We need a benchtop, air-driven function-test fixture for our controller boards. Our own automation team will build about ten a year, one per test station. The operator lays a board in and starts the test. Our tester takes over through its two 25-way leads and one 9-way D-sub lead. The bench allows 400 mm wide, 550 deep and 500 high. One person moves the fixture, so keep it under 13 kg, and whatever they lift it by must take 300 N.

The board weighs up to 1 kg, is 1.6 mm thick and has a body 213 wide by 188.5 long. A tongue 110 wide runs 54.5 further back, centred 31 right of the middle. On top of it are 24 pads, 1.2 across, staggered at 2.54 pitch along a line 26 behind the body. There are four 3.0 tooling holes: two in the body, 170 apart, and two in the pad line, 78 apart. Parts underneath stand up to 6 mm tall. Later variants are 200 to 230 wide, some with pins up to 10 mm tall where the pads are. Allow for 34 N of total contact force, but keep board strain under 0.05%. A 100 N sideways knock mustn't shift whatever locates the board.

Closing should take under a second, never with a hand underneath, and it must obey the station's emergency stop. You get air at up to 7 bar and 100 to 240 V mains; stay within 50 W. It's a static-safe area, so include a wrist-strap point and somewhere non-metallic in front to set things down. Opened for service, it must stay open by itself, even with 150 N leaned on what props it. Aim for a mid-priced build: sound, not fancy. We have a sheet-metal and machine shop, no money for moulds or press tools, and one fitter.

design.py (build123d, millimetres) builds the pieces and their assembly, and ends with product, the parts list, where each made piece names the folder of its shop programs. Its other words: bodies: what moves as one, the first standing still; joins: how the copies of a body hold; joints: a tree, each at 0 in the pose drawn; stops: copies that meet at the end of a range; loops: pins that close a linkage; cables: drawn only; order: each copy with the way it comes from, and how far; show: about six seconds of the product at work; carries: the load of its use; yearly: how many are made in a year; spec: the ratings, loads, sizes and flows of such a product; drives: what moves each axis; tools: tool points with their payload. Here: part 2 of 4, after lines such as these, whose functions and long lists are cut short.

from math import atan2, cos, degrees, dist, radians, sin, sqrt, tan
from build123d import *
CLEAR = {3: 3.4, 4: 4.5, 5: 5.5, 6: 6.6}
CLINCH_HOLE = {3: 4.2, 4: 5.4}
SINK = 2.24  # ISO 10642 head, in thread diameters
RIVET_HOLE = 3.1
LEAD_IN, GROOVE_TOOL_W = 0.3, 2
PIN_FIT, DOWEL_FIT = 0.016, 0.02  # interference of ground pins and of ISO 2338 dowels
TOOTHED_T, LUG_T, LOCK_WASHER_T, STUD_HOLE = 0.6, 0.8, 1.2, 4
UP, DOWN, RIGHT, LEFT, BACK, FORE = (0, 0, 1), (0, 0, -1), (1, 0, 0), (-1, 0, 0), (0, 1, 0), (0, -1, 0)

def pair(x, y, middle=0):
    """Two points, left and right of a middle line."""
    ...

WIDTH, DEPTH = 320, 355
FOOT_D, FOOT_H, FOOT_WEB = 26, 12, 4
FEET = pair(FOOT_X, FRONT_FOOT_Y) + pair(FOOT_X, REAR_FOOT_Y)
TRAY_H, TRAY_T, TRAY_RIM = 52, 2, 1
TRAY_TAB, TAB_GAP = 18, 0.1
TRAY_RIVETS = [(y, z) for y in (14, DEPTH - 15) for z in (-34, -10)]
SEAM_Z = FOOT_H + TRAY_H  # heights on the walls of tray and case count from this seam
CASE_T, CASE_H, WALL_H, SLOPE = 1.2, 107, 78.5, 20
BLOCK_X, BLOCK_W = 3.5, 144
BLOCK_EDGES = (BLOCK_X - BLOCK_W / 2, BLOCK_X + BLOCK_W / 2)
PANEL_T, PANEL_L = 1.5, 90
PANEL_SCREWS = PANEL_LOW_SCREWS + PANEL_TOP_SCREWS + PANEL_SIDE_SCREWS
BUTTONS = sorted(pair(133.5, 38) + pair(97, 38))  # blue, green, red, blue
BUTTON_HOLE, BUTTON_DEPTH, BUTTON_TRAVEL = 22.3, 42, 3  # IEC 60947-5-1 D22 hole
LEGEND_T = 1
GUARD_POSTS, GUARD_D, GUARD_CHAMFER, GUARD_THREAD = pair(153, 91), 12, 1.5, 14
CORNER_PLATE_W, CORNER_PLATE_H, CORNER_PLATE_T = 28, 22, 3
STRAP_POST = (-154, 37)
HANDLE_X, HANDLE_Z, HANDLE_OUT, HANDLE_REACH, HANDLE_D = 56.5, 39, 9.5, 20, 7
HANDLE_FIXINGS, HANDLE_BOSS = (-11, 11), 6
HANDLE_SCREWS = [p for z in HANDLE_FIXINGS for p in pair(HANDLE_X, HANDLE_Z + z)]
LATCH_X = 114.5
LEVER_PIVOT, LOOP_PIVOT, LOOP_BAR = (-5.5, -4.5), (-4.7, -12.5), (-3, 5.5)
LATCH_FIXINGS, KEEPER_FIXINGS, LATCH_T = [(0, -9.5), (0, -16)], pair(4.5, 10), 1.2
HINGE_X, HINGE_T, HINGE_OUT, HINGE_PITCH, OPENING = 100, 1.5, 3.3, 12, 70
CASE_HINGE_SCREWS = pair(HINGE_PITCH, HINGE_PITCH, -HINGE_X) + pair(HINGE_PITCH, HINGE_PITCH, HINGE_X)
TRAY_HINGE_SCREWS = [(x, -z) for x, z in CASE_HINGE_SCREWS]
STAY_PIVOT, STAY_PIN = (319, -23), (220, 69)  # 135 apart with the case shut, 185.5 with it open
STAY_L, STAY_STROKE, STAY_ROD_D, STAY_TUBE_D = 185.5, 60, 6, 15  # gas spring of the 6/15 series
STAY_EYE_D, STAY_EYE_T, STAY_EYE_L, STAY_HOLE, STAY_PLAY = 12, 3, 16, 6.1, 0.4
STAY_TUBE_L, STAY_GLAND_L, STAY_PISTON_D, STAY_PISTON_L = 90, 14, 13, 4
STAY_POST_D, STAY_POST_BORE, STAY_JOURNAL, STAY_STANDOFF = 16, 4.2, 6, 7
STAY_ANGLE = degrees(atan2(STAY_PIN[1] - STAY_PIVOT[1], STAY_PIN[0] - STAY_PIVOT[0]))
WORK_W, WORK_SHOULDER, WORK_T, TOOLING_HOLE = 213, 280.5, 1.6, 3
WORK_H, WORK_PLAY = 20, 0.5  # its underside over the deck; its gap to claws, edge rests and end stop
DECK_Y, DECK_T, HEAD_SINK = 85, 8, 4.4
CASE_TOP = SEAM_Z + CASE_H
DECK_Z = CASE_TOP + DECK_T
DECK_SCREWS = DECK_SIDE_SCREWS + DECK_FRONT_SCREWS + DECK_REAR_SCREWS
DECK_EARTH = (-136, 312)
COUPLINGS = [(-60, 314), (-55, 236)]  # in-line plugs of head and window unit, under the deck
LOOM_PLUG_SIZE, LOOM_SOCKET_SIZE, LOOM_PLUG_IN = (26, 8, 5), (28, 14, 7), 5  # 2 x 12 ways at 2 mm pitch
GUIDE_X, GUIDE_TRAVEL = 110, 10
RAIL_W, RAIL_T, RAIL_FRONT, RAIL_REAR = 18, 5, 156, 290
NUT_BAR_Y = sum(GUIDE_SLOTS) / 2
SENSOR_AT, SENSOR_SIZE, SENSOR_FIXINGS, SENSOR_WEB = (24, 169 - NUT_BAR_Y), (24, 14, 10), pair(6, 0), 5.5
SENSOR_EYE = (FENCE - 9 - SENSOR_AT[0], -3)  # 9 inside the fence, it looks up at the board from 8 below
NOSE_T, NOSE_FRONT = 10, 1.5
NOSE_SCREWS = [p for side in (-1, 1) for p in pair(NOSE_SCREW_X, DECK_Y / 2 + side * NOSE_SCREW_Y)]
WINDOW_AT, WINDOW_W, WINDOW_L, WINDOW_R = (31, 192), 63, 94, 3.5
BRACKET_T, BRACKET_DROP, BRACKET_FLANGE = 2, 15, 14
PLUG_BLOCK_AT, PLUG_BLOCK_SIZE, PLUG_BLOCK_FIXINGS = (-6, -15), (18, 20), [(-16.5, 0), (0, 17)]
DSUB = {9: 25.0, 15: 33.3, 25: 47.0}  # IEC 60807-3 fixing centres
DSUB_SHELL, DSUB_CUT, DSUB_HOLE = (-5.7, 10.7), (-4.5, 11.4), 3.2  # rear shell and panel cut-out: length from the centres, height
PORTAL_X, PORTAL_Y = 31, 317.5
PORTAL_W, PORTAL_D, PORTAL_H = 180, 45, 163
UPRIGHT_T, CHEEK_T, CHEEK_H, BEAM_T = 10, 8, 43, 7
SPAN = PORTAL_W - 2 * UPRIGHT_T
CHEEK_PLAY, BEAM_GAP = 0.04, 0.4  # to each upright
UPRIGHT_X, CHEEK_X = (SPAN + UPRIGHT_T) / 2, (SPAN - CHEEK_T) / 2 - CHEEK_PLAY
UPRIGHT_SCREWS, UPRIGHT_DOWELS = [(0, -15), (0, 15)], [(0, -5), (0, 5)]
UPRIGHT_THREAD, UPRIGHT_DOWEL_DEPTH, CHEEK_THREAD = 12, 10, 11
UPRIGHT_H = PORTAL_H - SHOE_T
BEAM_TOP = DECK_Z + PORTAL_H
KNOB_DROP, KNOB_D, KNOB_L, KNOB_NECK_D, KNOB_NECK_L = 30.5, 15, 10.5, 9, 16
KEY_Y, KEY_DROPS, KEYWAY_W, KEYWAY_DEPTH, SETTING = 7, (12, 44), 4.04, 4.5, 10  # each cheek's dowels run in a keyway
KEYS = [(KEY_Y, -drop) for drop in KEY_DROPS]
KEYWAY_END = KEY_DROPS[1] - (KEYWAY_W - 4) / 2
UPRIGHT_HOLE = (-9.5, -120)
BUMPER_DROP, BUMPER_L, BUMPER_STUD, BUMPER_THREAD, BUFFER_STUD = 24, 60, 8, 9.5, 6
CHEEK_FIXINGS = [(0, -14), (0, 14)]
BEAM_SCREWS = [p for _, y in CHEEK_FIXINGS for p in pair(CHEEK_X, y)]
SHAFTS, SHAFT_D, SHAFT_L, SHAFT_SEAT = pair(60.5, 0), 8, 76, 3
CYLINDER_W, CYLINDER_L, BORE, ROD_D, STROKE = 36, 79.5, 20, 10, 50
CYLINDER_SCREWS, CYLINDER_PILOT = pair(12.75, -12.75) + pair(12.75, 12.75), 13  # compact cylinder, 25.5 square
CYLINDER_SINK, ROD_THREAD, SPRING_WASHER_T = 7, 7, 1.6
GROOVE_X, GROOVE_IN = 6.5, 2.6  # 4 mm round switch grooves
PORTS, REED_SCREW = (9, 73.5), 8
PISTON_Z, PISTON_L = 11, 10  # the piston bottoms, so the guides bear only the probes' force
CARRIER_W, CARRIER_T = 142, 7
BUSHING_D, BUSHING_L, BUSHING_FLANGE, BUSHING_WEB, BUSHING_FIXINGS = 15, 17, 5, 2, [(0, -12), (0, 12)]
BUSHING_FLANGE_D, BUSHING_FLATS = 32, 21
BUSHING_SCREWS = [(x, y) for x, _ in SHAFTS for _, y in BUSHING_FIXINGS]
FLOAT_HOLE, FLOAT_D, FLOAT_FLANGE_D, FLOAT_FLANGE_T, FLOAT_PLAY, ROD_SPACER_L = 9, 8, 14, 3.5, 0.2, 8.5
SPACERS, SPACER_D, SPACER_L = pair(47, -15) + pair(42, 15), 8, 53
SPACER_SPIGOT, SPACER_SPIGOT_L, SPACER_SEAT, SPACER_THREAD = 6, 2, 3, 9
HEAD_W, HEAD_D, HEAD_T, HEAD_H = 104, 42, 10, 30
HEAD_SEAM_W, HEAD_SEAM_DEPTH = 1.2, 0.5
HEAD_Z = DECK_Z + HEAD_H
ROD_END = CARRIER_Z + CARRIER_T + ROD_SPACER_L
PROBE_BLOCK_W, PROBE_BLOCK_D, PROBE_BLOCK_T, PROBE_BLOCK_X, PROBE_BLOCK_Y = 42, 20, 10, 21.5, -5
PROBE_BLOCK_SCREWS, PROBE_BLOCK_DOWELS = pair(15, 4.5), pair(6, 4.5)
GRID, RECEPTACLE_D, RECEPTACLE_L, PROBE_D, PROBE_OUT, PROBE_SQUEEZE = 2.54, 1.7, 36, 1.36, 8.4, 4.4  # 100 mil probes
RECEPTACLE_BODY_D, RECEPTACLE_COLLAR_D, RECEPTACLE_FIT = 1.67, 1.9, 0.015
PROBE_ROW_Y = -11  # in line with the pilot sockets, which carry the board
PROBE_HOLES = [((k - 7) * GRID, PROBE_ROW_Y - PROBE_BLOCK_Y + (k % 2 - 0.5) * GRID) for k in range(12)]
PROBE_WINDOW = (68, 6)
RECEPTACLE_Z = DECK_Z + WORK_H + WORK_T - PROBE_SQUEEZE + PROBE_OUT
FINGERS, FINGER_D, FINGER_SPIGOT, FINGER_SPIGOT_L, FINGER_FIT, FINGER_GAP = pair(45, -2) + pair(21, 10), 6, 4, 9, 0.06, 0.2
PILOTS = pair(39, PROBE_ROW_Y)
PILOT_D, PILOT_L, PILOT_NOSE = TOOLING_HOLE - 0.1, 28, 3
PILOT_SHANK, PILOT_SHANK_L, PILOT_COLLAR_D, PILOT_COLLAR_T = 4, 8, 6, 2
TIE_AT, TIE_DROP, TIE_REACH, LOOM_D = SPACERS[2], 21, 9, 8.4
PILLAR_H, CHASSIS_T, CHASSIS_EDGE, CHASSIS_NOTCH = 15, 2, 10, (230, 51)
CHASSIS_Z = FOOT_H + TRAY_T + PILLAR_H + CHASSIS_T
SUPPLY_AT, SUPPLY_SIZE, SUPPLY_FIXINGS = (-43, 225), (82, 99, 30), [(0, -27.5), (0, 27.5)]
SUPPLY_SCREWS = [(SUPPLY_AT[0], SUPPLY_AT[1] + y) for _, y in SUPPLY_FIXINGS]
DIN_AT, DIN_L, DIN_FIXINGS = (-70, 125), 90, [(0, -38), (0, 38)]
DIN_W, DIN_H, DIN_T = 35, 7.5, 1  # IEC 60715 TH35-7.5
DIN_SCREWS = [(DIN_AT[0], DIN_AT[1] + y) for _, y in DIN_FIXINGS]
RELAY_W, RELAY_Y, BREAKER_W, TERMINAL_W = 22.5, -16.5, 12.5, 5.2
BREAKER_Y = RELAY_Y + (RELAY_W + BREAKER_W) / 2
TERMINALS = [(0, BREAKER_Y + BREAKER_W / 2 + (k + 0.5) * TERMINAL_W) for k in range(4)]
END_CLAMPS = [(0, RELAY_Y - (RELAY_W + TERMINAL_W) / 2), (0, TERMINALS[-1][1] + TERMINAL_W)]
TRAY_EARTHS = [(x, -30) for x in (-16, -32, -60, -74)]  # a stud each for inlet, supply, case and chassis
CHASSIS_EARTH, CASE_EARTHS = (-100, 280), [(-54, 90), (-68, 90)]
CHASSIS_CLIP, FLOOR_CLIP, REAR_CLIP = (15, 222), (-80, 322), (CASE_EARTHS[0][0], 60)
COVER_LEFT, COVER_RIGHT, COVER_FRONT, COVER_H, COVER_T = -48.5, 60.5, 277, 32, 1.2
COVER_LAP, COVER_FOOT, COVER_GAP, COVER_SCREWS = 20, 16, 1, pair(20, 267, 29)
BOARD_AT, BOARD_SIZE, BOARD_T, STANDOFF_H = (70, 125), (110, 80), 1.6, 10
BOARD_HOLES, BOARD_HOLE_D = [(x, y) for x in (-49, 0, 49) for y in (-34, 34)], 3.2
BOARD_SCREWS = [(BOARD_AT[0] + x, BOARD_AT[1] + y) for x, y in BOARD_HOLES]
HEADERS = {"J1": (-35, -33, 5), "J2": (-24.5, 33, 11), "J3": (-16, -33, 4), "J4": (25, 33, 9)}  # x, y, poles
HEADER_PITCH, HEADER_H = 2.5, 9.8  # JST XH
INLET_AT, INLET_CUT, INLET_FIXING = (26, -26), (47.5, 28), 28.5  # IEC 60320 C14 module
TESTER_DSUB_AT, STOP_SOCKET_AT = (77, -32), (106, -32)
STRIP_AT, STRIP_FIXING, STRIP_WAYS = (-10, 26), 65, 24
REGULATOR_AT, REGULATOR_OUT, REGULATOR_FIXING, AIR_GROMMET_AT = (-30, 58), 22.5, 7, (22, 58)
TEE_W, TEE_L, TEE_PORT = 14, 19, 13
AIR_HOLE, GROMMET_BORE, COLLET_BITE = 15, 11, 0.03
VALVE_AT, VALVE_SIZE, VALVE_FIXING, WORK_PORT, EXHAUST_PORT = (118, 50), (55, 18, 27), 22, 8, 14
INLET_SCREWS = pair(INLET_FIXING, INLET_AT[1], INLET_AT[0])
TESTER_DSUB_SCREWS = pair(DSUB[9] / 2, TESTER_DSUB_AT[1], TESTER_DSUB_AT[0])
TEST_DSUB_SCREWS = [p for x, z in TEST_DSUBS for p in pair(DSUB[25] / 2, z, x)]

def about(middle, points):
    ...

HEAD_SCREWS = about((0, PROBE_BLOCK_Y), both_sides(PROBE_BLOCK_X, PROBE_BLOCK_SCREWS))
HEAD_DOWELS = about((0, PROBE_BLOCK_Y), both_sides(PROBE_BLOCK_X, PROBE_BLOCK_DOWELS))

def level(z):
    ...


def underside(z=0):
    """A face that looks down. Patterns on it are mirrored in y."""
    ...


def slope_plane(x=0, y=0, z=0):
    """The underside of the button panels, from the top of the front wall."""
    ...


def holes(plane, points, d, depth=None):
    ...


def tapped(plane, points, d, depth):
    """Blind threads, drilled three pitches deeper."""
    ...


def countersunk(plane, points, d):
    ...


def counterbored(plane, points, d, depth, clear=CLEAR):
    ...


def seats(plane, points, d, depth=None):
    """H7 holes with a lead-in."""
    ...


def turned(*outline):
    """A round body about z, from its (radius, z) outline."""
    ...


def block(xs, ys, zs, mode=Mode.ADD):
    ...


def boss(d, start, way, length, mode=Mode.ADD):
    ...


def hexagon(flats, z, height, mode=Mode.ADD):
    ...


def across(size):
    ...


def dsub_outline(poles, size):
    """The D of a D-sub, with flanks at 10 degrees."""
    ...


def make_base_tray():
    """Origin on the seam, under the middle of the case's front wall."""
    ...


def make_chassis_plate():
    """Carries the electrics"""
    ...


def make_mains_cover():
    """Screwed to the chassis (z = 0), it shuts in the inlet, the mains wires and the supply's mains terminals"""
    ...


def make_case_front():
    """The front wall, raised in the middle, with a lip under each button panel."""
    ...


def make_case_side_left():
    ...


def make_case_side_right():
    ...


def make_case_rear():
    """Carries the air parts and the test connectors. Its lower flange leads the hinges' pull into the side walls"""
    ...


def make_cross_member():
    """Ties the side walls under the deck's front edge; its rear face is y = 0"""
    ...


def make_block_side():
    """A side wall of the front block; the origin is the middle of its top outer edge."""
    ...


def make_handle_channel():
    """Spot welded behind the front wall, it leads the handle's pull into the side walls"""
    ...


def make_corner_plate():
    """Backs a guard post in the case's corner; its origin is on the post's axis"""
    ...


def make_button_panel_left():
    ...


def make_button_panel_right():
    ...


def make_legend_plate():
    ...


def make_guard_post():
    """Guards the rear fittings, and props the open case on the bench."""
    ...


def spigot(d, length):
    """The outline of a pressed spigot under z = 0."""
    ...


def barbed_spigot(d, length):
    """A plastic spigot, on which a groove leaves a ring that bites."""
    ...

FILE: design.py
def make_upright(with_bumper):
    """Its top is z = 0 and its inner face looks along -x. The keyway's end and the stud's slot bound the frame's setting."""
    with BuildPart() as upright:
        with BuildSketch(Plane.YZ):
            Rectangle(PORTAL_D, UPRIGHT_H, align=(Align.CENTER, Align.MAX))
            with Locations((0, -KNOB_DROP + (SETTING - CLEAR[6] + 6) / 2)):
                SlotCenterToCenter(SETTING, CLEAR[6], rotation=90, mode=Mode.SUBTRACT)
        extrude(amount=UPRIGHT_T / 2, both=True)
        with BuildSketch(Plane.YZ.offset(-UPRIGHT_T / 2)), Locations((KEY_Y, 0)):
            SlotCenterToCenter(2 * KEYWAY_END, KEYWAY_W, rotation=90)
        extrude(amount=KEYWAY_DEPTH, mode=Mode.SUBTRACT)
        tapped(underside(-UPRIGHT_H), UPRIGHT_SCREWS, 5, UPRIGHT_THREAD)
        seats(underside(-UPRIGHT_H), UPRIGHT_DOWELS, 4 - DOWEL_FIT, UPRIGHT_DOWEL_DEPTH)
        holes(Plane.XY, [(0, 0)], 5, KNOB_DROP)  # for the height screw, down into the stud's slot
        if with_bumper:
            holes(Plane.YZ, [UPRIGHT_HOLE], CLEAR[4])
            tapped(Plane.XZ.offset(PORTAL_D / 2), [(0, -BUMPER_DROP)], 5, BUMPER_THREAD)
    return upright.part


def make_upright_left():
    return make_upright(True)


def make_upright_right():
    return make_upright(False)


def make_cheek():
    """Its top is z = 0."""
    outer = Plane.YZ.offset(CHEEK_T / 2)
    with BuildPart() as cheek:
        with BuildSketch(Plane.YZ):
            Rectangle(PORTAL_D, CHEEK_H, align=(Align.CENTER, Align.MAX))
        extrude(amount=CHEEK_T / 2, both=True)
        holes(outer, [(0, BEAM_T - KNOB_DROP)], 6)
        seats(outer, about((0, BEAM_T), KEYS), 4 - DOWEL_FIT)
        tapped(Plane.XY, CHEEK_FIXINGS, 4, CHEEK_THREAD)
    return cheek.part


def make_beam():
    """It floats on its four screws, which are tightened last, with the pilots in their sockets and a feeler behind each cheek."""
    with BuildPart() as beam:
        with BuildSketch():
            Rectangle(SPAN - 2 * BEAM_GAP, PORTAL_D)
        extrude(amount=BEAM_T)
        holes(Plane.XY, BEAM_SCREWS + SHAFTS, CLEAR[4])
        seats(underside(), SHAFTS, SHAFT_D, SHAFT_SEAT)
        seats(level(BEAM_T), [(0, 0)], CYLINDER_PILOT)
        holes(Plane.XY, CYLINDER_SCREWS, 5)
    return beam.part


# ================================================================ head
def make_carrier():
    with BuildPart() as carrier:
        with BuildSketch():
            RectangleRounded(CARRIER_W, PORTAL_D, 1)
        extrude(amount=CARRIER_T)
        Hole(FLOAT_HOLE / 2)
        seats(level(CARRIER_T), SHAFTS, BUSHING_D)
        holes(Plane.XY, BUSHING_SCREWS, 3)
        countersunk(level(CARRIER_T), SPACERS, 3)
        seats(underside(), [(x, -y) for x, y in SPACERS], SPACER_SPIGOT, SPACER_SEAT)
    return carrier.part


def make_floating_collar():
    """Screwed to the rod's end, it holds the carrier with side play"""
    bore, r, flange, top = CLEAR[5] / 2, FLOAT_D / 2, FLOAT_FLANGE_D / 2, CARRIER_T + FLOAT_PLAY
    with BuildPart() as collar:
        turned((bore, -FLOAT_FLANGE_T), (flange, -FLOAT_FLANGE_T), (flange, 0), (r, 0), (r, top - LEAD_IN), (r - LEAD_IN, top), (bore, top))
    return collar.part


def make_rod_spacer():
    """Carries the standard rod on through the beam, and pushes on the carrier"""
    bore, r, flange, rim = CLEAR[5] / 2, ROD_D / 2, FLOAT_FLANGE_D / 2, 1.5
    with BuildPart() as spacer:
        turned((bore, 0), (flange, 0), (flange, rim), (r, rim), (r, ROD_SPACER_L - LEAD_IN), (r - LEAD_IN, ROD_SPACER_L), (bore, ROD_SPACER_L))
    return spacer.part


def make_head_spacer():
    r, pilot, end = SPACER_D / 2, SPACER_SPIGOT / 2 - 0.02, SPACER_L / 2 + SPACER_SPIGOT_L
    with BuildPart() as spacer:
        turned((0, 0), (r, 0), (r, SPACER_L / 2), (pilot, SPACER_L / 2), (pilot, end - LEAD_IN), (pilot - LEAD_IN, end), (0, end))
        tapped(level(end), [(0, 0)], 3, SPACER_THREAD)
        mirror(about=Plane.XY)
    return spacer.part


def make_head_plate():
    top = level(HEAD_T)
    with BuildPart() as plate:
        with BuildSketch():
            RectangleRounded(HEAD_W, HEAD_D, 1)
            with Locations((0, PROBE_ROW_Y)):
                SlotOverall(*PROBE_WINDOW, mode=Mode.SUBTRACT)
        extrude(amount=HEAD_T)
        countersunk(underside(), [(x, -y) for x, y in SPACERS], 3)
        seats(top, SPACERS, SPACER_SPIGOT, SPACER_SEAT)
        seats(top, HEAD_DOWELS, 3 - DOWEL_FIT)
        seats(underside(), [(x, -y) for x, y in PILOTS], PILOT_SHANK - DOWEL_FIT)
        holes(top, HEAD_SCREWS, 3)
        holes(top, FINGERS, FINGER_SPIGOT)
        block(across(HEAD_SEAM_W), (-HEAD_D / 2, HEAD_SEAM_DEPTH - HEAD_D / 2), (0, HEAD_T), Mode.SUBTRACT)
    return plate.part


def make_probe_block():
    """Turned over, the right block serves on the left."""
    with BuildPart() as probe_block:
        with BuildSketch():
            RectangleRounded(PROBE_BLOCK_W, PROBE_BLOCK_D, 1)
        extrude(amount=PROBE_BLOCK_T / 2, both=True)
        holes(Plane.XY, PROBE_HOLES, RECEPTACLE_D)
        holes(Plane.XY, PROBE_BLOCK_SCREWS, CLEAR[3])
        holes(Plane.XY, PROBE_BLOCK_DOWELS, 3)
    return probe_block.part


def make_push_finger():
    """Flattens a warped board, and just clears a flat one; it is fitted tip down"""
    r, length = FINGER_D / 2, HEAD_H - WORK_H - WORK_T - FINGER_GAP
    with BuildPart() as finger:
        turned(*barbed_spigot(FINGER_SPIGOT + FINGER_FIT, FINGER_SPIGOT_L), (r, 0), (r, 3), (1, length), (0, length))
    return finger.part


def make_relay_board():
    with BuildPart() as board:
        with BuildSketch():
            Rectangle(*BOARD_SIZE)
        extrude(amount=BOARD_T)
        holes(Plane.XY, BOARD_HOLES, BOARD_HOLE_D)
    return board.part


# ================================================================ bought: fasteners
def shank(d, length):
    return (0, -length), (0.38 * d, -length), (d / 2, 0.12 * d - length)


def make_cap_screw(d, length):
    r = {3: 5.5, 4: 7, 5: 8.5, 6: 10}[d] / 2
    with BuildPart() as screw:
        turned(*shank(d, length), (d / 2, 0), (r, 0), (r, 0.9 * d), (0.9 * r, d), (0, d))
        hexagon({3: 2.5, 4: 3, 5: 4, 6: 5}[d], d, -0.55 * d, Mode.SUBTRACT)
    return screw.part


def make_button_screw(d, length):
    r, h = 0.95 * d, 0.55 * d
    with BuildPart() as screw:
        with BuildSketch(Plane.XZ):
            with BuildLine():
                Polyline((0.42 * r, h), (0, h), *shank(d, length), (d / 2, 0), (r, 0), (r, 0.15 * h))
                RadiusArc((0.42 * r, h), (r, 0.15 * h), r)
            make_face()
        revolve(axis=Axis.Z)
        hexagon((d + 1) / 2, h, -0.6 * h, Mode.SUBTRACT)
    return screw.part


def make_sunk_screw(d, length):
    r = SINK * d / 2
    with BuildPart() as screw:
        turned(*shank(d, length), (d / 2, d / 2 - r), (r, 0), (0, 0))
        hexagon((d + 1) / 2, 0, -0.44 * d, Mode.SUBTRACT)
    return screw.part


def make_set_screw(d, length):
    with BuildPart() as screw:
        turned(*shank(d, length), (d / 2, 0), (0, 0))
        hexagon(0.45 * d, 0, -d / 2, Mode.SUBTRACT)
    return screw.part


def make_screw_lock():
    with BuildPart() as lock:
        turned(*shank(3, 8), (1.5, 0), (0, 0))
        hexagon(5, 0, 5)
        holes(level(5), [(0, 0)], 2.5, 4)
    return lock.part


def make_nut(d, flats, height):
    with BuildPart() as nut:
        hexagon(flats, 0, height)
        Hole(d / 2)
    return nut.part


def make_ring(bore, d, height):
    with BuildPart() as ring:
        boss(d, (0, 0, 0), UP, height)
        Hole(bore / 2)
    return ring.part


def make_clinch_nut(d):
    body, height = {3: (6.3, 1.5), 4: (7.9, 2)}[d]
    with BuildPart() as nut:
        boss(body, (0, 0, 0), UP, height)
        boss(CLINCH_HOLE[d], (0, 0, 0), DOWN, 0.9)
        Hole(d / 2)
    return nut.part


def make_clinch_stud(d, length):
    with BuildPart() as stud:
        boss(d, (0, 0, 0), UP, length)
        chamfer(stud.edges().group_by(Axis.Z)[-1], 0.12 * d)
    return stud.part


def make_dowel(d, length):
    with BuildPart() as dowel:
        boss(d, (0, 0, 0), UP, length)
        chamfer(dowel.edges().filter_by(GeomType.CIRCLE), d / 10)
    return dowel.part


def make_rivet(grip):
    r, head, rise = 1.5, 2.6, 1.8
    with BuildPart() as rivet:
        with BuildSketch(Plane.XZ):
            with BuildLine():
                Polyline((0, rise), (0, -grip / 2), (r, -grip / 2), (r, 0), (head, 0))
                TangentArc((0, rise), (head, 0), tangent=(1, 0))
            make_face()
        revolve(axis=Axis.Z)
        mirror(about=level(-grip / 2))
    return rivet.part


# ================================================================ bought: case hardware
def make_rubber_foot():
    r = FOOT_D / 2
    with BuildPart() as foot:
        turned((2.2, 0), (2.2, -FOOT_WEB), (5, -FOOT_WEB), (5, -FOOT_H), (r - 3, -FOOT_H), (r - 1.5, 1.5 - FOOT_H), (r, 0))
    return foot.part


def make_grommet(wall):
    bore, groove, lip = GROMMET_BORE / 2, AIR_HOLE / 2, AIR_HOLE / 2 + 1.5
    with BuildPart() as grommet:
        turned((bore, 1.5), (bore, -wall - 1.5), (lip, -wall - 1.5), (lip, -wall), (groove, -wall), (groove, 0), (lip, 0), (lip, 1.5))
    return grommet.part


def make_cable_bush(bore_d, hole):
    bore, r = bore_d / 2, hole / 2
    with BuildPart() as bush:
        turned((bore, 0.6), (bore, -DECK_T - 2), (r - 0.3, -DECK_T - 2), (r + 0.4, -DECK_T), (r, -DECK_T), (r, 0), (r + 0.9, 0), (r + 0.9, 1.2), (bore + 0.6, 1.2))
        with Locations((0, 0, -1.5)), PolarLocations(bore, 4):
            Box(2 * (r - bore + 1), 1.2, DECK_T + 2, align=(Align.CENTER, Align.CENTER, Align.MAX), mode=Mode.SUBTRACT)
    return bush.part


def make_hinge_leaf(way):
    """The tray's leaf (-1) has the outer knuckles and the pin, the case's leaf (1) the middle knuckle."""
    knuckles = [(-9.9, 19.8)] if way > 0 else [(-20, 10), (10, 10)]
    with BuildPart() as leaf:
        block(across(40), (0, HINGE_T), (way * 3.4, way * 19))
        for x, length in knuckles:
            boss(6, (x, HINGE_OUT, 0), RIGHT, length)
            block((x, x + length), (0, HINGE_T), (0, way * 4))
        boss(3.1 if way > 0 else 3, (-20, HINGE_OUT, 0), RIGHT, 40, Mode.SUBTRACT if way > 0 else Mode.ADD)
        holes(Plane.XZ, pair(HINGE_PITCH, way * HINGE_PITCH), CLEAR[4])
    return leaf.part


def stay_eye(way):
    boss(STAY_EYE_D, (0, 0, -STAY_EYE_T / 2), UP, STAY_EYE_T)
    block((0, way * STAY_EYE_L), across(STAY_EYE_D - 2), across(STAY_EYE_T))
    Hole(STAY_HOLE / 2)


def make_stay_tube():
    """Its origin is in its eye, and the rod leaves along -x."""
    mouth = -STAY_EYE_L - STAY_TUBE_L
    with BuildPart() as tube:
        boss(STAY_TUBE_D, (mouth, 0, 0), RIGHT, STAY_TUBE_L)
        fillet(tube.edges().filter_by(GeomType.CIRCLE), 1.5)
        stay_eye(-1)
        boss(STAY_ROD_D + 0.06, (mouth, 0, 0), RIGHT, STAY_GLAND_L, Mode.SUBTRACT)
        boss(STAY_PISTON_D + 0.06, (mouth + STAY_GLAND_L, 0, 0), RIGHT, STAY_STROKE + STAY_PISTON_L, Mode.SUBTRACT)
    return tube.part


def make_stay_rod():
    """Its origin is in its eye."""
    piston = STAY_L - STAY_EYE_L - STAY_TUBE_L + STAY_GLAND_L
    with BuildPart() as rod:
        stay_eye(1)
        boss(STAY_ROD_D, (piston, 0, 0), LEFT, piston - STAY_EYE_L)
        boss(STAY_PISTON_D, (piston, 0, 0), RIGHT, STAY_PISTON_L)
    return rod.part


def make_bumper_post():
    """Set down on its back, the fixture leans on the guard posts and on this, 20 short of the cylinder's fittings"""
    with BuildPart() as post:
        turned(*shank(5, BUMPER_STUD), (2.5, 0), (0, 0))
        hexagon(8, 0, BUMPER_L)
        tapped(level(BUMPER_L), [(0, 0)], 5, BUMPER_THREAD)
    return post.part


def make_buffer():
    with BuildPart() as buffer:
        turned(*shank(5, BUFFER_STUD), (2.5, 0), (5, 0), (5, 7), (4, 8), (0, 8))
    return buffer.part


def make_handle_bracket():
    with BuildPart() as bracket:
        with BuildSketch(Plane.XZ):
            RectangleRounded(15, 31, 2)
        extrude(amount=3)
        for z in HANDLE_FIXINGS:
            boss(8, (0, 0, z), FORE, HANDLE_BOSS)
        for x in (-7.5, 5.7):
            block((x, x + 1.8), (0, -HANDLE_OUT), across(10))
            boss(10, (x, -HANDLE_OUT, 0), RIGHT, 1.8)
        boss(4, (-7.5, -HANDLE_OUT, 0), RIGHT, 15)
        holes(Plane.XZ, [(0, z) for z in HANDLE_FIXINGS], 4)
    return bracket.part


def make_handle_bail():
    with BuildPart() as bail:
        with BuildLine(Plane.XZ) as path:
            FilletPolyline((-HANDLE_X, 0), (-HANDLE_X, -HANDLE_REACH), (HANDLE_X, -HANDLE_REACH), (HANDLE_X, 0), radius=10)
        with BuildSketch(), Locations((-HANDLE_X, 0)):
            Circle(HANDLE_D / 2)
        sweep(path=path.line)
        with Locations(*pair(HANDLE_X, 0)):
            Sphere(5.6, rotation=(0, 0, 90))
        holes(Plane.YZ, [(0, 0)], 4.1)
    return bail.part


def make_latch_base():
    with BuildPart() as base:
        block(across(11), (0, -LATCH_T), (-19.5, -1))
        for x in (-5.5, 4.3):
            block((x, x + LATCH_T), (0, LEVER_PIVOT[0]), (LEVER_PIVOT[1] - 2.2, LEVER_PIVOT[1] + 2.2))
            boss(4.4, (x, *LEVER_PIVOT), RIGHT, LATCH_T)
        boss(2, (-7, *LEVER_PIVOT), RIGHT, 14)
        holes(Plane.XZ, LATCH_FIXINGS, RIVET_HOLE)
    return base.part


def make_latch_lever():
    """Shut, its heel lies on the tray and the loop's pull is past the pivot."""
    with BuildPart() as lever:
        with BuildSketch(Plane.YZ):
            Polygon((-9, -4), (-9, -17), (-10.5, -20.5), (-9.3, -20.5), (0, -19.5), (0, -17.5), (-3.2, -3.5), (-5.5, -2), align=None)
        extrude(amount=7, both=True)
        block(across(11.2), (1, -8), (-26, 0), Mode.SUBTRACT)
        holes(Plane.YZ, [LEVER_PIVOT, LOOP_PIVOT], 2.1)
    return lever.part


def make_latch_loop():
    reach = Vector(0, *LOOP_BAR) - Vector(0, *LOOP_PIVOT)
    plane, half = Plane((0, *LOOP_PIVOT), x_dir=RIGHT, z_dir=Vector(RIGHT).cross(reach)), 8.6
    with BuildPart() as loop:
        with BuildLine(plane) as path:
            FilletPolyline((-4, 0), (-half, 0), (-half, reach.length), (half, reach.length), (half, 0), (4, 0), radius=1.5)
        with BuildSketch(Plane.YZ.offset(-4)), Locations(LOOP_PIVOT):
            Circle(1)
        sweep(path=path.line)
    return loop.part


def make_latch_keeper():
    seat = LOOP_BAR[1] - 1
    with BuildPart() as keeper:
        with BuildSketch(Plane.XZ.offset(-TRAY_RIM)), Locations((0, 7.3)):
            RectangleRounded(17, 13, 2)
        extrude(amount=LATCH_T)
        block(across(11), (0, LOOP_BAR[0] - 2.2), (1, seat))
        block(across(11), (LOOP_BAR[0] - 1.1, LOOP_BAR[0] - 2.2), (seat, seat + 1.2))
        holes(Plane.XZ, KEEPER_FIXINGS, RIVET_HOLE)
    return keeper.part


def make_strap_post():
    with BuildPart() as post:
        turned(*shank(4, 8), (2, 0), (5.5, 0), (5.5, 3), (3, 3), (3, 5), (5, 5), (5, 11), (4, 12), (2, 12), (2, 6), (0, 6))
    return post.part


def make_button_body():
    with BuildPart() as body:
        turned((0, 6 - BUTTON_DEPTH), (10, 6 - BUTTON_DEPTH), (10, -14), (11, -14), (11, 0), (14.5, 0), (14.5, 7), (13.5, 8.5), (12, 8.5), (12, 2), (0, 2))
        for x in (-5, 5):
            block((x - 1.4, x + 1.4), across(0.8), (-BUTTON_DEPTH, 6 - BUTTON_DEPTH))
        boss(8.2, (0, 0, 2), DOWN, 6, Mode.SUBTRACT)
        boss(12.2, (0, 0, -4), DOWN, 2 + BUTTON_TRAVEL, Mode.SUBTRACT)
    return body.part


def make_button_cap():
    with BuildPart() as cap:
        boss(23.6, (0, 0, 2 + BUTTON_TRAVEL), UP, 10)
        fillet(cap.edges().group_by(Axis.Z)[-1], 1.5)
        boss(8, (0, 0, -4), UP, 10)
        boss(12, (0, 0, -4), DOWN, 2)
    return cap.part


def make_knob():
    with BuildPart() as knob:
        with BuildSketch(level(KNOB_NECK_L)):
            Circle(KNOB_D / 2)
        extrude(amount=KNOB_L)
        chamfer(knob.edges().filter_by(GeomType.CIRCLE), 1)
        with PolarLocations(KNOB_D / 2 + 0.3, 16):
            Hole(0.8, KNOB_NECK_L + KNOB_L)
        boss(6, (0, 0, KNOB_NECK_L), UP, 7, Mode.SUBTRACT)
    return knob.part


def make_knob_stud():
    r = KNOB_NECK_D / 2
    with BuildPart() as stud:
        turned(*shank(6, 19), (3, 0), (r, 0), (r, KNOB_NECK_L), (3, KNOB_NECK_L), (3, KNOB_NECK_L + 7), (0, KNOB_NECK_L + 7))
    return stud.part


# ================================================================ bought: press and air
def make_cylinder_body():
    half = CYLINDER_W / 2
    with BuildPart() as body:
        with BuildSketch() as section:
            Rectangle(CYLINDER_W, CYLINDER_W)
            chamfer(section.vertices(), 2)
            with PolarLocations(half - GROOVE_IN, 4), Locations((0, -GROOVE_X), (0, GROOVE_X)):
                Circle(2, mode=Mode.SUBTRACT)
                Rectangle(3, 2.8, align=(Align.MIN, Align.CENTER), mode=Mode.SUBTRACT)
        extrude(amount=CYLINDER_L)
        boss(CYLINDER_PILOT - 0.04, (0, 0, 0), DOWN, 2)
        boss(BORE, (0, 0, PISTON_Z), UP, STROKE + PISTON_L, Mode.SUBTRACT)
        boss(ROD_D + 0.06, (0, 0, -2), UP, PISTON_Z + 2, Mode.SUBTRACT)
        boss(BORE + 1, (0, 0, CYLINDER_L), DOWN, 1, Mode.SUBTRACT)
        holes(Plane.XY, CYLINDER_SCREWS, 5.4)
        for z in (0, CYLINDER_L):
            holes(level(z), CYLINDER_SCREWS, 9, CYLINDER_SINK)
        for z, way in zip(PORTS, (UP, DOWN)):
            boss(5, (0, half, z), FORE, 5, Mode.SUBTRACT)
            boss(2, (0, half, z), FORE, 12, Mode.SUBTRACT)
            boss(1.6, (0, 7.5, z), way, 4, Mode.SUBTRACT)
    return body.part


def make_piston_rod():
    piston = BEAM_TOP + PISTON_Z - ROD_END
    with BuildPart() as rod:
        boss(ROD_D, (0, 0, 0), UP, piston)
        boss(BORE - 0.06, (0, 0, piston), UP, PISTON_L)
        for side in (-1, 1):
            block((side * 4, side * 6), across(ROD_D), (0.8, 4), Mode.SUBTRACT)
        tapped(underside(), [(0, 0)], 5, ROD_THREAD)
    return rod.part


def make_guide_shaft():
    with BuildPart() as shaft:
        boss(SHAFT_D - 0.02, (0, 0, 0), DOWN, SHAFT_L)
        chamfer(shaft.edges().filter_by(GeomType.CIRCLE), 0.5)
        tapped(Plane.XY, [(0, 0)], 4, 10)
    return shaft.part


def make_ball_bushing():
    with BuildPart() as bushing:
        with BuildSketch():
            Circle(BUSHING_FLANGE_D / 2)
            Rectangle(BUSHING_FLATS, BUSHING_FLANGE_D, mode=Mode.INTERSECT)
        extrude(amount=BUSHING_FLANGE)
        boss(BUSHING_D - 0.02, (0, 0, 0), DOWN, BUSHING_L - BUSHING_FLANGE)
        chamfer(bushing.edges().group_by(Axis.Z)[0], 0.5)
        seats(level(BUSHING_FLANGE), [(0, 0)], SHAFT_D + 0.02)
        counterbored(level(BUSHING_FLANGE), BUSHING_FIXINGS, 3, BUSHING_FLANGE - BUSHING_WEB)
    return bushing.part


def port_stud():
    """An M5 air thread under z = 0."""
    boss(5, (0, 0, 0), DOWN, 3.5)


def make_straight_fitting(tube):
    with BuildPart() as fitting:
        port_stud()
        hexagon(tube + 4, 0, 5)
        boss(tube + 4, (0, 0, 5), UP, 9)
        boss(tube, (0, 0, 14), DOWN, 2, Mode.SUBTRACT)
        Hole(1.2)
    return fitting.part


def make_return_regulator():
    with BuildPart() as regulator:
        port_stud()
        boss(11, (0, 0, 0), UP, 18)
        boss(10, (0, 0, 8), FORE, 18)
        boss(7, (0, -18, 8), FORE, 8)
        boss(15, (3, -10, 8), RIGHT, 9)
        boss(4, (0, 0, 18), DOWN, 2, Mode.SUBTRACT)
        Hole(1.2)
    return regulator.part


def make_elbow(tube, needle=False, pilot=False):
    """A swivel elbow whose socket faces -y; with a needle it is a flow control, with a pilot socket also a check valve."""
    with BuildPart() as elbow:
        port_stud()
        boss(tube + 5, (0, 0, 0), UP, 16)
        for way in (FORE, BACK)[:1 + pilot]:
            boss(tube + 4, (0, 0, 10), way, 12)
        if needle:
            hexagon(7, 16, 2)
            boss(5, (0, 0, 18), UP, 7)
        for way in (FORE, BACK)[:1 + pilot]:
            boss(2, (0, 0, 10), way, 12, Mode.SUBTRACT)
            boss(tube - COLLET_BITE, (0, 10 * way[1], 10), way, 2, Mode.SUBTRACT)
        boss(2.4, (0, 0, -3.5), UP, 15, Mode.SUBTRACT)
    return elbow.part


def make_branch():
    """A plug-in Y that takes the pilot air from the down line."""
    with BuildPart() as branch:
        with BuildSketch(level(-3)), Locations((5, 0)):
            SlotCenterToCenter(10, 8)
        extrude(amount=-14)
        boss(4, (0, 0, 2), DOWN, 5)
        boss(2, (0, 0, 2), DOWN, 19, Mode.SUBTRACT)
        boss(1.6, (0, 0, -7), RIGHT, 10, Mode.SUBTRACT)
        boss(2, (10, 0, -5), DOWN, 12, Mode.SUBTRACT)
        holes(level(-17), [(0, 0), (10, 0)], 4, 2)
    return branch.part


def make_silencer():
    with BuildPart() as silencer:
        port_stud()
        hexagon(8, 0, 3)
        turned((0, 3), (3.5, 3), (2.5, 11), (0, 11))
        boss(2.4, (0, 0, -3.5), UP, 12, Mode.SUBTRACT)
    return silencer.part


VALVE_PORTS = [((x, -VALVE_SIZE[1] / 2, way * VALVE_SIZE[2] / 2), (0, 0, -way))
               for x, way in ((-WORK_PORT, 1), (WORK_PORT, 1), (0, -1), (-EXHAUST_PORT, -1), (EXHAUST_PORT, -1))]  # A, B, P, R, S
REGULATOR_PORTS = [((-12.5, REGULATOR_OUT, 0), RIGHT), ((12.5, REGULATOR_OUT, 0), LEFT), ((0, REGULATOR_OUT + 12.5, 0), FORE)]  # in, out, gauge
TEE_PORTS = [((0, TEE_W / 2, TEE_PORT), FORE), ((-TEE_W / 2, 0, TEE_PORT), RIGHT)]  # gauge, pressure switch


def make_solenoid_valve():
    length, thick, high = VALVE_SIZE
    with BuildPart() as valve:
        block(across(length), (0, -thick), across(high))
        block((-length / 2, -length / 2 - 42), (-2, -thick), across(22))
        holes(Plane.XZ, pair(VALVE_FIXING, 0), CLEAR[3])
        for mouth, way in VALVE_PORTS:
            boss(5, mouth, way, 6, Mode.SUBTRACT)
    return valve.part


def make_filter_regulator():
    with BuildPart() as regulator:
        block(across(25), (0, REGULATOR_OUT + 12.5), across(25))
        boss(14, (0, REGULATOR_OUT, 0), UP, 24)
        boss(19, (0, REGULATOR_OUT, 24), UP, 17)
        boss(22, (0, REGULATOR_OUT, 0), DOWN, 44)
        boss(8, (0, REGULATOR_OUT, -44), DOWN, 8)
        holes(Plane.XZ, pair(REGULATOR_FIXING, 0), 4, 9)
        for mouth, way in REGULATOR_PORTS:
            boss(5, mouth, way, 6, Mode.SUBTRACT)
            boss(2.4 if way != FORE else 1.6, mouth, way, 12.5, Mode.SUBTRACT)
    return regulator.part


def make_shutoff_valve():
    with BuildPart() as valve:
        port_stud()
        boss(13, (0, 0, 0), UP, 34)
        boss(12, (0, 0, 15), BACK, 15)
        block(across(4), (15, 22), (6, 24))
        boss(6, (0, 0, 34), DOWN, 10, Mode.SUBTRACT)
        Hole(1.2)
    return valve.part


def make_gauge_tee():
    with BuildPart() as tee:
        port_stud()
        block(across(TEE_W), across(TEE_W), (0, TEE_L))
        boss(2, (0, 0, TEE_PORT + 1.5), DOWN, TEE_L, Mode.SUBTRACT)
        for mouth, way in TEE_PORTS:
            boss(5, mouth, way, 4.2, Mode.SUBTRACT)
            boss(1.2, mouth, way, TEE_W / 2, Mode.SUBTRACT)
    return tee.part


def make_pressure_gauge():
    with BuildPart() as gauge:
        port_stud()
        hexagon(9, 0, 6)
        turned((0, 6), (13, 6), (13, 16), (12, 17), (11, 17), (11, 16), (0, 16))
    return gauge.part


def make_pressure_switch():
    with BuildPart() as switch:
        port_stud()
        block(across(24), across(24), (0, 14))
        boss(8, (0, 0, 14), UP, 3)
        block(across(8), across(1), (15.5, 17), Mode.SUBTRACT)
    return switch.part


def make_reed_switch():
    with BuildPart() as switch:
        boss(4, (0, 0, -11), UP, 22)
        block(across(2.6), (0, 4), across(6))
        holes(Plane.XZ, [(0, REED_SCREW)], 2)
    return switch.part


# ================================================================ bought: contacts and electrics
def make_receptacle():
    """Its collar bears the probe's force."""
    r, ring, collar = RECEPTACLE_BODY_D / 2, (RECEPTACLE_D + RECEPTACLE_FIT) / 2, RECEPTACLE_COLLAR_D / 2
    seat = HEAD_Z + HEAD_T - RECEPTACLE_Z
    with BuildPart() as receptacle:
        turned((PROBE_D / 2, 0), (collar, 0), (collar, seat), (r, seat), (r, seat + 3), (ring, seat + 3.5), (ring, seat + 6.5), (r, seat + 7),
               (r, RECEPTACLE_L - 4), (0.6, RECEPTACLE_L - 3), (0.6, RECEPTACLE_L), (0, RECEPTACLE_L), (0, 25), (PROBE_D / 2, 25))
    return receptacle.part


def make_probe():
    """Barrel and plunger are one solid, at the free length"""
    with BuildPart() as probe:
        turned((0, -PROBE_OUT), (0.5, 1 - PROBE_OUT), (0.5, 0), (PROBE_D / 2, 0), (PROBE_D / 2, 25), (0, 25))
    return probe.part


def make_pilot_pin():
    """It is fitted nose down. Its shank is ground to m6 like a dowel, 0.012 to 0.032 tight in the head plate"""
    r, collar = PILOT_D / 2, PILOT_COLLAR_D / 2
    with BuildPart() as pin:
        turned(*spigot(PILOT_SHANK, PILOT_SHANK_L), (collar, 0), (collar, PILOT_COLLAR_T), (r, PILOT_COLLAR_T),
               (r, PILOT_L - PILOT_NOSE), (0.6, PILOT_L), (0, PILOT_L))
    return pin.part


def make_loom_plug():
    """Its origin is the middle of its socket."""
    (wide, long, high), floor = LOOM_PLUG_SIZE, LOOM_PLUG_IN - LOOM_SOCKET_SIZE[1] / 2
    with BuildPart() as plug:
        block(across(wide), (floor - long, floor), across(high))
        block(across(3), (floor - long, floor), (0, high / 2 + 0.5))
    return plug.part


def make_loom_socket():
    plug = make_loom_plug()
    with BuildPart() as socket:
        Box(*LOOM_SOCKET_SIZE)
        add(plug, mode=Mode.SUBTRACT)
    return socket.part


def make_loom_tie():
    """One loop round a head spacer, the other round the loom."""
    with BuildPart() as tie:
        boss(SPACER_D + 1.6, (0, 0, -1.8), UP, 3.6)
        boss(LOOM_D + 1.6, (-1.8, TIE_REACH, 0), RIGHT, 3.6)
        block(across(4), (0, TIE_REACH), across(4))
        holes(Plane.YZ, [(TIE_REACH, 0)], LOOM_D)
        Hole(SPACER_D / 2)
    return tie.part


def make_cable_saddle(wide=14, high=9):
    with BuildPart() as saddle:
        block(across(wide + 6), across(16), (0, 1.5))
        block(across(wide + 3), across(5), (0, high + 3))
        block(across(wide), across(5), (1.5, high + 1.5), Mode.SUBTRACT)
    return saddle.part


def make_earth_lug():
    with BuildPart() as lug:
        boss(8, (0, 0, 0), UP, 0.8)
        block(across(4), (0, 8), (0, 0.8))
        block(across(4), (7, 14), (0, 4))
        Hole(2.15)
    return lug.part


def make_dsub(poles):
    fixing, rear_shell = DSUB[poles], dsub_outline(poles, DSUB_SHELL)
    with BuildPart() as socket:
        with BuildSketch():
            RectangleRounded(fixing + 6, 12.5, 1.5)
        extrude(amount=1)
        with BuildSketch() as shell:
            Trapezoid(fixing - 8, 7.9, 80)
            fillet(shell.vertices(), 2)
        extrude(amount=7)
        extrude(rear_shell, amount=-7)
        holes(level(7), [((k - (poles - 1) / 2) * 1.38, 1.42 if k % 2 else -1.42) for k in range(poles)], 1.1, 4)
        holes(Plane.XY, pair(fixing / 2, 0), DSUB_HOLE)
    return socket.part

def make_work_connector():
    with BuildPart() as connector:
        block(across(23), across(26), (0, 11))
        block(across(PLUG_BLOCK_SIZE[0]), across(PLUG_BLOCK_SIZE[1]), (0, -10))
        for x, y in PLUG_BLOCK_FIXINGS:
            block((x - 5.5, x + 5.5), (y - 4.5, y + 4.5), (0, 2))
        with BuildSketch(level(11)), GridLocations(5.2, 7.5, 4, 3):
            Rectangle(3.6, 5)
        extrude(amount=-7, mode=Mode.SUBTRACT)
        holes(Plane.XY, PLUG_BLOCK_FIXINGS, CLEAR[3])
    return connector.part


def make_work_sensor():
    """Its side-view sleeve reaches under the board's edge, with the eye upward."""
    length, wide, high = SENSOR_SIZE
    with BuildPart() as sensor:
        with BuildSketch():
            RectangleRounded(length, wide, 1.5)
        extrude(amount=high)
        boss(3, (-length / 2, SENSOR_EYE[1], high / 2), LEFT, 2 - SENSOR_EYE[0] - length / 2)
        boss(2, (*SENSOR_EYE, high / 2), UP, 2)
        counterbored(level(high), SENSOR_FIXINGS, 3, high - SENSOR_WEB)
    return sensor.part


def make_mains_inlet():
    with BuildPart() as inlet:
        with BuildSketch():
            RectangleRounded(2 * INLET_FIXING + 9, INLET_CUT[1] + 4, 4)
        extrude(amount=3)
        block(across(INLET_CUT[0] - 0.8), across(INLET_CUT[1] - 0.8), (0, -28))
        block((-21, -4.5), across(24.5), (3, -13), Mode.SUBTRACT)
        for x, y in ((-15, -7), (-15, 7), (-11, 0)):
            block((x - 2, x + 2), (y - 1, y + 1), (-13, 0))
        block((-2, 6), across(22), (3, 4))
        block((9, 21), across(19), (3, 7))
        holes(Plane.XY, pair(INLET_FIXING, 0), CLEAR[3])
    return inlet.part


def make_stop_socket():
    with BuildPart() as socket:
        hexagon(11, 0, 3)
        boss(8, (0, 0, -11), UP, 21)
        boss(5.6, (0, 0, 10), DOWN, 7, Mode.SUBTRACT)
    return socket.part


def make_power_supply():
    wide, long, high = SUPPLY_SIZE
    with BuildPart() as supply:
        block(across(wide), across(long), (0, high))
        block(across(wide - 4), (long / 2 - 14, long / 2), (18, high), Mode.SUBTRACT)
        with Locations((0, long / 2 - 7, 20)), GridLocations(9.5, 1, 6, 1):
            Box(1.2, 14, 4)
        with BuildSketch(level(high)), Locations((0, -7)), GridLocations(9, 36, 8, 2):
            SlotOverall(28, 3.5, rotation=90)
        extrude(amount=-1, mode=Mode.SUBTRACT)
        holes(Plane.XY, SUPPLY_FIXINGS, 3, 6)
    return supply.part


def make_din_rail():
    with BuildPart() as rail:
        block(across(27), across(DIN_L), (0, DIN_H))
        block(across(DIN_W), across(DIN_L), (DIN_H - DIN_T, DIN_H))
        block(across(27 - 2 * DIN_T), across(DIN_L), (DIN_T, DIN_H), Mode.SUBTRACT)
        holes(Plane.XY, DIN_FIXINGS, CLEAR[4])
    return rail.part


def make_rail_module(long, wide, high):
    """A housing with stepped terminal shoulders, clipped over the 35 mm rail's lips."""
    with BuildPart() as module:
        block(across(long), across(wide), (-4, 0.7 * high))
        block(across(0.6 * long), across(wide), (0, high))
        block(across(DIN_W), across(wide), (-DIN_T, 0), Mode.SUBTRACT)
        block(across(DIN_W - 3), across(wide), (-4, 0), Mode.SUBTRACT)
        holes(level(0.7 * high), pair(0.4 * long, 0), 3, 3)
    return module.part


def make_terminal_strip():
    with BuildPart() as strip:
        block(across(2 * STRIP_FIXING + 8), across(16), (0, 3))
        block(across(2 * STRIP_FIXING - 8), across(16), (0, 14))
        with Locations(level(14)), GridLocations(5, 9, STRIP_WAYS, 2):
            Box(3, 3, 4, mode=Mode.SUBTRACT)
        holes(Plane.XY, pair(STRIP_FIXING, 0), CLEAR[3])
    return strip.part


def make_header(poles):
    """A keyed header with its plug in it."""
    span = (poles - 1) * HEADER_PITCH
    with BuildPart() as header:
        block(across(span + 4.9), (-3.4, 2.35), (0, 7))
        block(across(span + 3.2), (-2.5, 1.6), (7, HEADER_H))
    return header.part


# ================================================================ places
FRONT = Plane((0, 0, SEAM_Z), x_dir=RIGHT, z_dir=FORE)
REAR = FRONT.offset(-DEPTH)
LEFT_WALL = Plane((-WIDTH / 2, 0, SEAM_Z), x_dir=BACK, z_dir=RIGHT)
PANEL = slope_plane(z=SEAM_Z)
DECK, CHASSIS = level(DECK_Z), level(CHASSIS_Z)
NOSE = Plane((BLOCK_X, 0, CASE_TOP))
FASCIA = Plane((BLOCK_X, NOSE_FRONT, CASE_TOP), x_dir=RIGHT, z_dir=FORE)
UNIT = Plane((*WINDOW_AT, CASE_TOP - BRACKET_DROP))
PRESS = Plane((PORTAL_X, PORTAL_Y, 0))
RAILS = [Plane((side * GUIDE_X, NUT_BAR_Y, DECK_Z)) for side in (-1, 1)]
SIDES = [Pos(PORTAL_X, PORTAL_Y) * Rot(0, 0, turn) for turn in (180, 0)]
KNOBS = [side * Pos(PORTAL_W / 2, 0, BEAM_TOP - KNOB_DROP) * Rot(0, 90, 0) for side in SIDES]
CYLINDER_BACK = Plane((PORTAL_X, PORTAL_Y + CYLINDER_W / 2, BEAM_TOP), x_dir=LEFT, z_dir=BACK)
LATCHES = [Pos(side * LATCH_X, -TRAY_RIM, SEAM_Z) for side in (-1, 1)]
STAY_WALLS = [(STAY_PIVOT, -TRAY_RIM, TRAY_T), (STAY_PIN, 0, CASE_T)]  # place, outer face and wall: tray, case
STAY_INSET = TRAY_T - TRAY_RIM + STAY_STANDOFF + STAY_PLAY + STAY_EYE_T / 2
STAYS = [LEFT_WALL.location * Pos(*STAY_PIVOT, inset) * Rot(0, 0, STAY_ANGLE) for inset in (STAY_INSET, WIDTH - STAY_INSET)]
BUMPER = Plane((PORTAL_X - UPRIGHT_X, PORTAL_Y + PORTAL_D / 2, BEAM_TOP - BUMPER_DROP), x_dir=UP, z_dir=BACK)
VALVE = Pos(VALVE_AT[0], DEPTH - CASE_T, SEAM_Z + VALVE_AT[1])
REGULATOR = Pos(REGULATOR_AT[0], DEPTH, SEAM_Z + REGULATOR_AT[1])
BOARD = Plane((*BOARD_AT, CHASSIS_Z - CHASSIS_T + STANDOFF_H))
DIN = Plane((*DIN_AT, CHASSIS_Z + DIN_H))


def on(plane, points, lift=0):
    """Places on a plane, facing its way."""
    return [plane.location * Pos(x, y, lift) for x, y in points]


def under(plane, points, lift=0):
    """Places on a plane, facing the other way."""
    return [place * Rot(0, 180, 0) for place in on(plane, points, lift)]


def on_rails(y):
    return [Pos(side * GUIDE_X, y, DECK_Z + RAIL_T) * Rot(0, 0, 90 - 90 * side) for side in (-1, 1)]


def on_side_walls(at, inset):
    """A place on the left and on the right wall, facing inward."""
    return on(LEFT_WALL, [at], inset) + under(LEFT_WALL, [at], WIDTH - inset)


STAY_POSTS = [place for at, face, wall in STAY_WALLS for place in on_side_walls(at, face + wall)]
EARTH_STUDS = [*[(place, TRAY_T) for place in on(REAR, TRAY_EARTHS, TRAY_T)], (CHASSIS.location * Pos(*CHASSIS_EARTH), CHASSIS_T),
               *[(place * Rot(0, 0, 180), CASE_T) for place in on(REAR, CASE_EARTHS, CASE_T)]]  # inner face and wall
COUPLING_SADDLES = [place * Rot(0, 0, -90) for place in under(DECK, COUPLINGS, -DECK_T)]
COUPLING_PLACES = [saddle * Pos(0, 0, 1.5 + LOOM_SOCKET_SIZE[2] / 2) for saddle in COUPLING_SADDLES]


def in_port(unit, port):
    mouth, way = port
    return unit * Plane(mouth, x_dir=Vector(way).cross(Vector(BACK if way[2] else UP)), z_dir=-Vector(way)).location


TEE = in_port(REGULATOR, REGULATOR_PORTS[2])


def copies(piece, places):
    return [place * piece for place in places]


if __name__ == "__main__":
    m3_nut, m4_nut, m4_washer = make_nut(3, 5.5, 2.4), make_nut(4, 7, 3.2), make_ring(4.3, 9, 0.8)
    toothed_washer = make_ring(4.3, 8, TOOTHED_T)
    button_body, button_cap = make_button_body(), make_button_cap()
    button_places = on(PANEL, BUTTONS, PANEL_T + LEGEND_T)
    header_places = {name: BOARD.location * Pos(x, y, BOARD_T) for name, (x, y, _) in HEADERS.items()}
    assembly = Compound(children=[
        Pos(0, 0, SEAM_Z) * make_base_tray(),  # Base tray-1
        *copies(make_rivet(2 * TRAY_T + TAB_GAP), under(LEFT_WALL, TRAY_RIVETS, -TRAY_RIM) + on(LEFT_WALL, TRAY_RIVETS, WIDTH + TRAY_RIM)),  # Corner rivet
        *copies(make_rubber_foot(), on(level(FOOT_H), FEET)),  # Rubber foot
        *copies(make_nut(4, 7, PILLAR_H), on(level(FOOT_H), FEET, TRAY_T)),  # Pillar
        *copies(make_button_screw(4, 12), under(level(FOOT_H), FEET, -FOOT_WEB)),  # Foot screw
        *copies(make_mains_inlet(), under(REAR, [INLET_AT])),  # Mains inlet
        *copies(make_button_screw(3, 10), under(REAR, INLET_SCREWS, -3)),  # Inlet screw
        *copies(make_dsub(9), under(REAR, [TESTER_DSUB_AT])),  # Tester socket
        *copies(make_screw_lock(), under(REAR, TESTER_DSUB_SCREWS + TEST_DSUB_SCREWS, -1)),  # Screw lock
        *copies(m3_nut, on(REAR, INLET_SCREWS + TESTER_DSUB_SCREWS, TRAY_T)),  # Tray nut
        *copies(make_stop_socket(), under(REAR, [STOP_SOCKET_AT])),  # Stop socket
        *copies(make_nut(8, 13, 4), on(REAR, [STOP_SOCKET_AT], TRAY_T)),  # Stop socket nut
        *copies(make_clinch_nut(4), on(REAR, TRAY_HINGE_SCREWS, TRAY_T)),  # Tray clinch nut

        CHASSIS.location * make_chassis_plate(),  # Chassis plate-1
        *copies(make_button_screw(4, 8), on(CHASSIS, FEET)),  # Chassis screw
        *copies(make_power_supply(), on(CHASSIS, [SUPPLY_AT])),  # Power supply
        *copies(make_button_screw(3, 5), under(CHASSIS, SUPPLY_SCREWS, -CHASSIS_T)),  # Supply screw
        *copies(make_clinch_nut(4), under(CHASSIS, DIN_SCREWS + COVER_SCREWS, -CHASSIS_T)),  # Chassis clinch nut
        *copies(make_din_rail(), on(CHASSIS, [DIN_AT])),  # DIN rail
        *copies(make_button_screw(4, 6), on(CHASSIS, DIN_SCREWS, DIN_T)),  # DIN rail screw
        *copies(make_rail_module(98, RELAY_W, 107), on(DIN, [(0, RELAY_Y)])),  # Two hand relay
        *copies(make_rail_module(80, BREAKER_W, 76), on(DIN, [(0, BREAKER_Y)])),  # Work breaker
        *copies(make_rail_module(48, TERMINAL_W, 40), on(DIN, TERMINALS)),  # Terminal
        *copies(make_rail_module(44, TERMINAL_W, 28), on(DIN, END_CLAMPS)),  # End clamp
        *copies(make_clinch_stud(4, 10), [stud * Pos(0, 0, -wall) for stud, wall in EARTH_STUDS]),  # Earth stud
        *copies(toothed_washer, [stud for stud, _ in EARTH_STUDS] + on(DECK, [DECK_EARTH]) + on(CHASSIS, COVER_SCREWS, COVER_T)),  # Toothed washer
        *copies(make_earth_lug(), [stud * Pos(0, 0, TOOTHED_T) for stud, _ in EARTH_STUDS]),  # Earth lug
        *copies(make_ring(4.1, 7, LOCK_WASHER_T), [stud * Pos(0, 0, TOOTHED_T + LUG_T) for stud, _ in EARTH_STUDS]),  # Earth washer
        *copies(m4_nut, [stud * Pos(0, 0, TOOTHED_T + LUG_T + LOCK_WASHER_T) for stud, _ in EARTH_STUDS]),  # Earth nut
        *copies(make_ring(3, CLINCH_HOLE[3], STANDOFF_H), on(CHASSIS, BOARD_SCREWS, -CHASSIS_T)),  # Standoff
        BOARD.location * make_relay_board(),  # Relay board-1
        *copies(make_button_screw(3, 6), on(BOARD, BOARD_HOLES, BOARD_T)),  # Board screw
        header_places["J1"] * make_header(HEADERS["J1"][2]),  # Supply header-1
        header_places["J2"] * make_header(HEADERS["J2"][2]),  # Case header-1
        header_places["J3"] * make_header(HEADERS["J3"][2]),  # Relay header-1
        header_places["J4"] * make_header(HEADERS["J4"][2]),  # Tester header-1
        *copies(make_cable_saddle(), on(CHASSIS, [CHASSIS_CLIP])),  # Chassis saddle
        *copies(make_cable_saddle(), [Pos(*FLOOR_CLIP, FOOT_H + TRAY_T) * Rot(0, 0, 90), *on(REAR, [REAR_CLIP], CASE_T)]),  # Earth saddle
        CHASSIS.location * make_mains_cover(),  # Mains cover-1
        *copies(make_button_screw(4, 8), on(CHASSIS, COVER_SCREWS, COVER_T + TOOTHED_T)),  # Cover screw

        Pos(0, 0, SEAM_Z) * make_case_front(),  # Case front-1
        Pos(-WIDTH / 2, 0, SEAM_Z) * make_case_side_left(),  # Case side left-1
        Pos(WIDTH / 2, 0, SEAM_Z) * make_case_side_right(),  # Case side right-1
        Pos(0, DEPTH, SEAM_Z) * make_case_rear(),  # Case rear-1
        Pos(0, DECK_Y, SEAM_Z) * make_cross_member(),  # Cross member-1
        *copies(make_block_side(), [Pos(x, DECK_Y / 2, CASE_TOP) * Rot(0, 0, turn) for x, turn in zip(BLOCK_EDGES, (180, 0))]),  # Block side
        Pos(0, CASE_T, SEAM_Z) * make_handle_channel(),  # Handle channel-1
        *copies(make_corner_plate(), [place * Rot(0, 0, turn) for place, turn in zip(on(REAR, GUARD_POSTS, CASE_T), (180, 0))]),  # Corner plate
        *copies(make_clinch_nut(4), under(level(CASE_TOP), [DECK_EARTH] + DECK_SCREWS, -CASE_T) + under(NOSE, NOSE_SCREWS, -CASE_T)),  # Top clinch nut
        *copies(make_clinch_nut(4), on(REAR, CASE_HINGE_SCREWS, CASE_T)),  # Rear clinch nut
        *copies(make_clinch_nut(3), under(PANEL, PANEL_SCREWS, -CASE_T)),  # Panel clinch nut
        PANEL.location * make_button_panel_left(),  # Button panel left-1
        PANEL.location * make_button_panel_right(),  # Button panel right-1
        *copies(make_button_screw(3, 6), on(PANEL, PANEL_SCREWS, PANEL_T)),  # Panel screw
        *copies(make_legend_plate(), on(PANEL, BUTTONS, PANEL_T)),  # Legend plate
        *copies(button_body, button_places[::3]),  # Blue button
        *copies(button_cap, button_places[::3]),  # Blue cap
        button_places[1] * button_body,  # Green button-1
        button_places[1] * button_cap,  # Green cap-1
        button_places[2] * button_body,  # Red button-1
        button_places[2] * button_cap,  # Red cap-1
        *copies(make_ring(22, 28, 5), under(PANEL, BUTTONS)),  # Button nut
        *copies(make_handle_bracket(), on(level(SEAM_Z + HANDLE_Z), pair(HANDLE_X, 0))),  # Handle bracket
        Pos(0, -HANDLE_OUT, SEAM_Z + HANDLE_Z) * make_handle_bail(),  # Handle bail-1
        *copies(make_button_screw(4, 8), under(FRONT, HANDLE_SCREWS, -2 * CASE_T)),  # Handle screw
        *copies(make_strap_post(), on(FRONT, [STRAP_POST])),  # Strap post
        *copies(make_earth_lug(), [place * Rot(0, 0, 90) for place in under(FRONT, [STRAP_POST], -2 * CASE_T)]),  # Strap post lug
        *copies(m4_nut, under(FRONT, [STRAP_POST], -2 * CASE_T - LUG_T)),  # Strap post nut
        *copies(make_guard_post(), under(REAR, GUARD_POSTS)),  # Guard post
        *copies(make_cap_screw(6, 16), on(REAR, GUARD_POSTS, CASE_T + CORNER_PLATE_T)),  # Guard screw
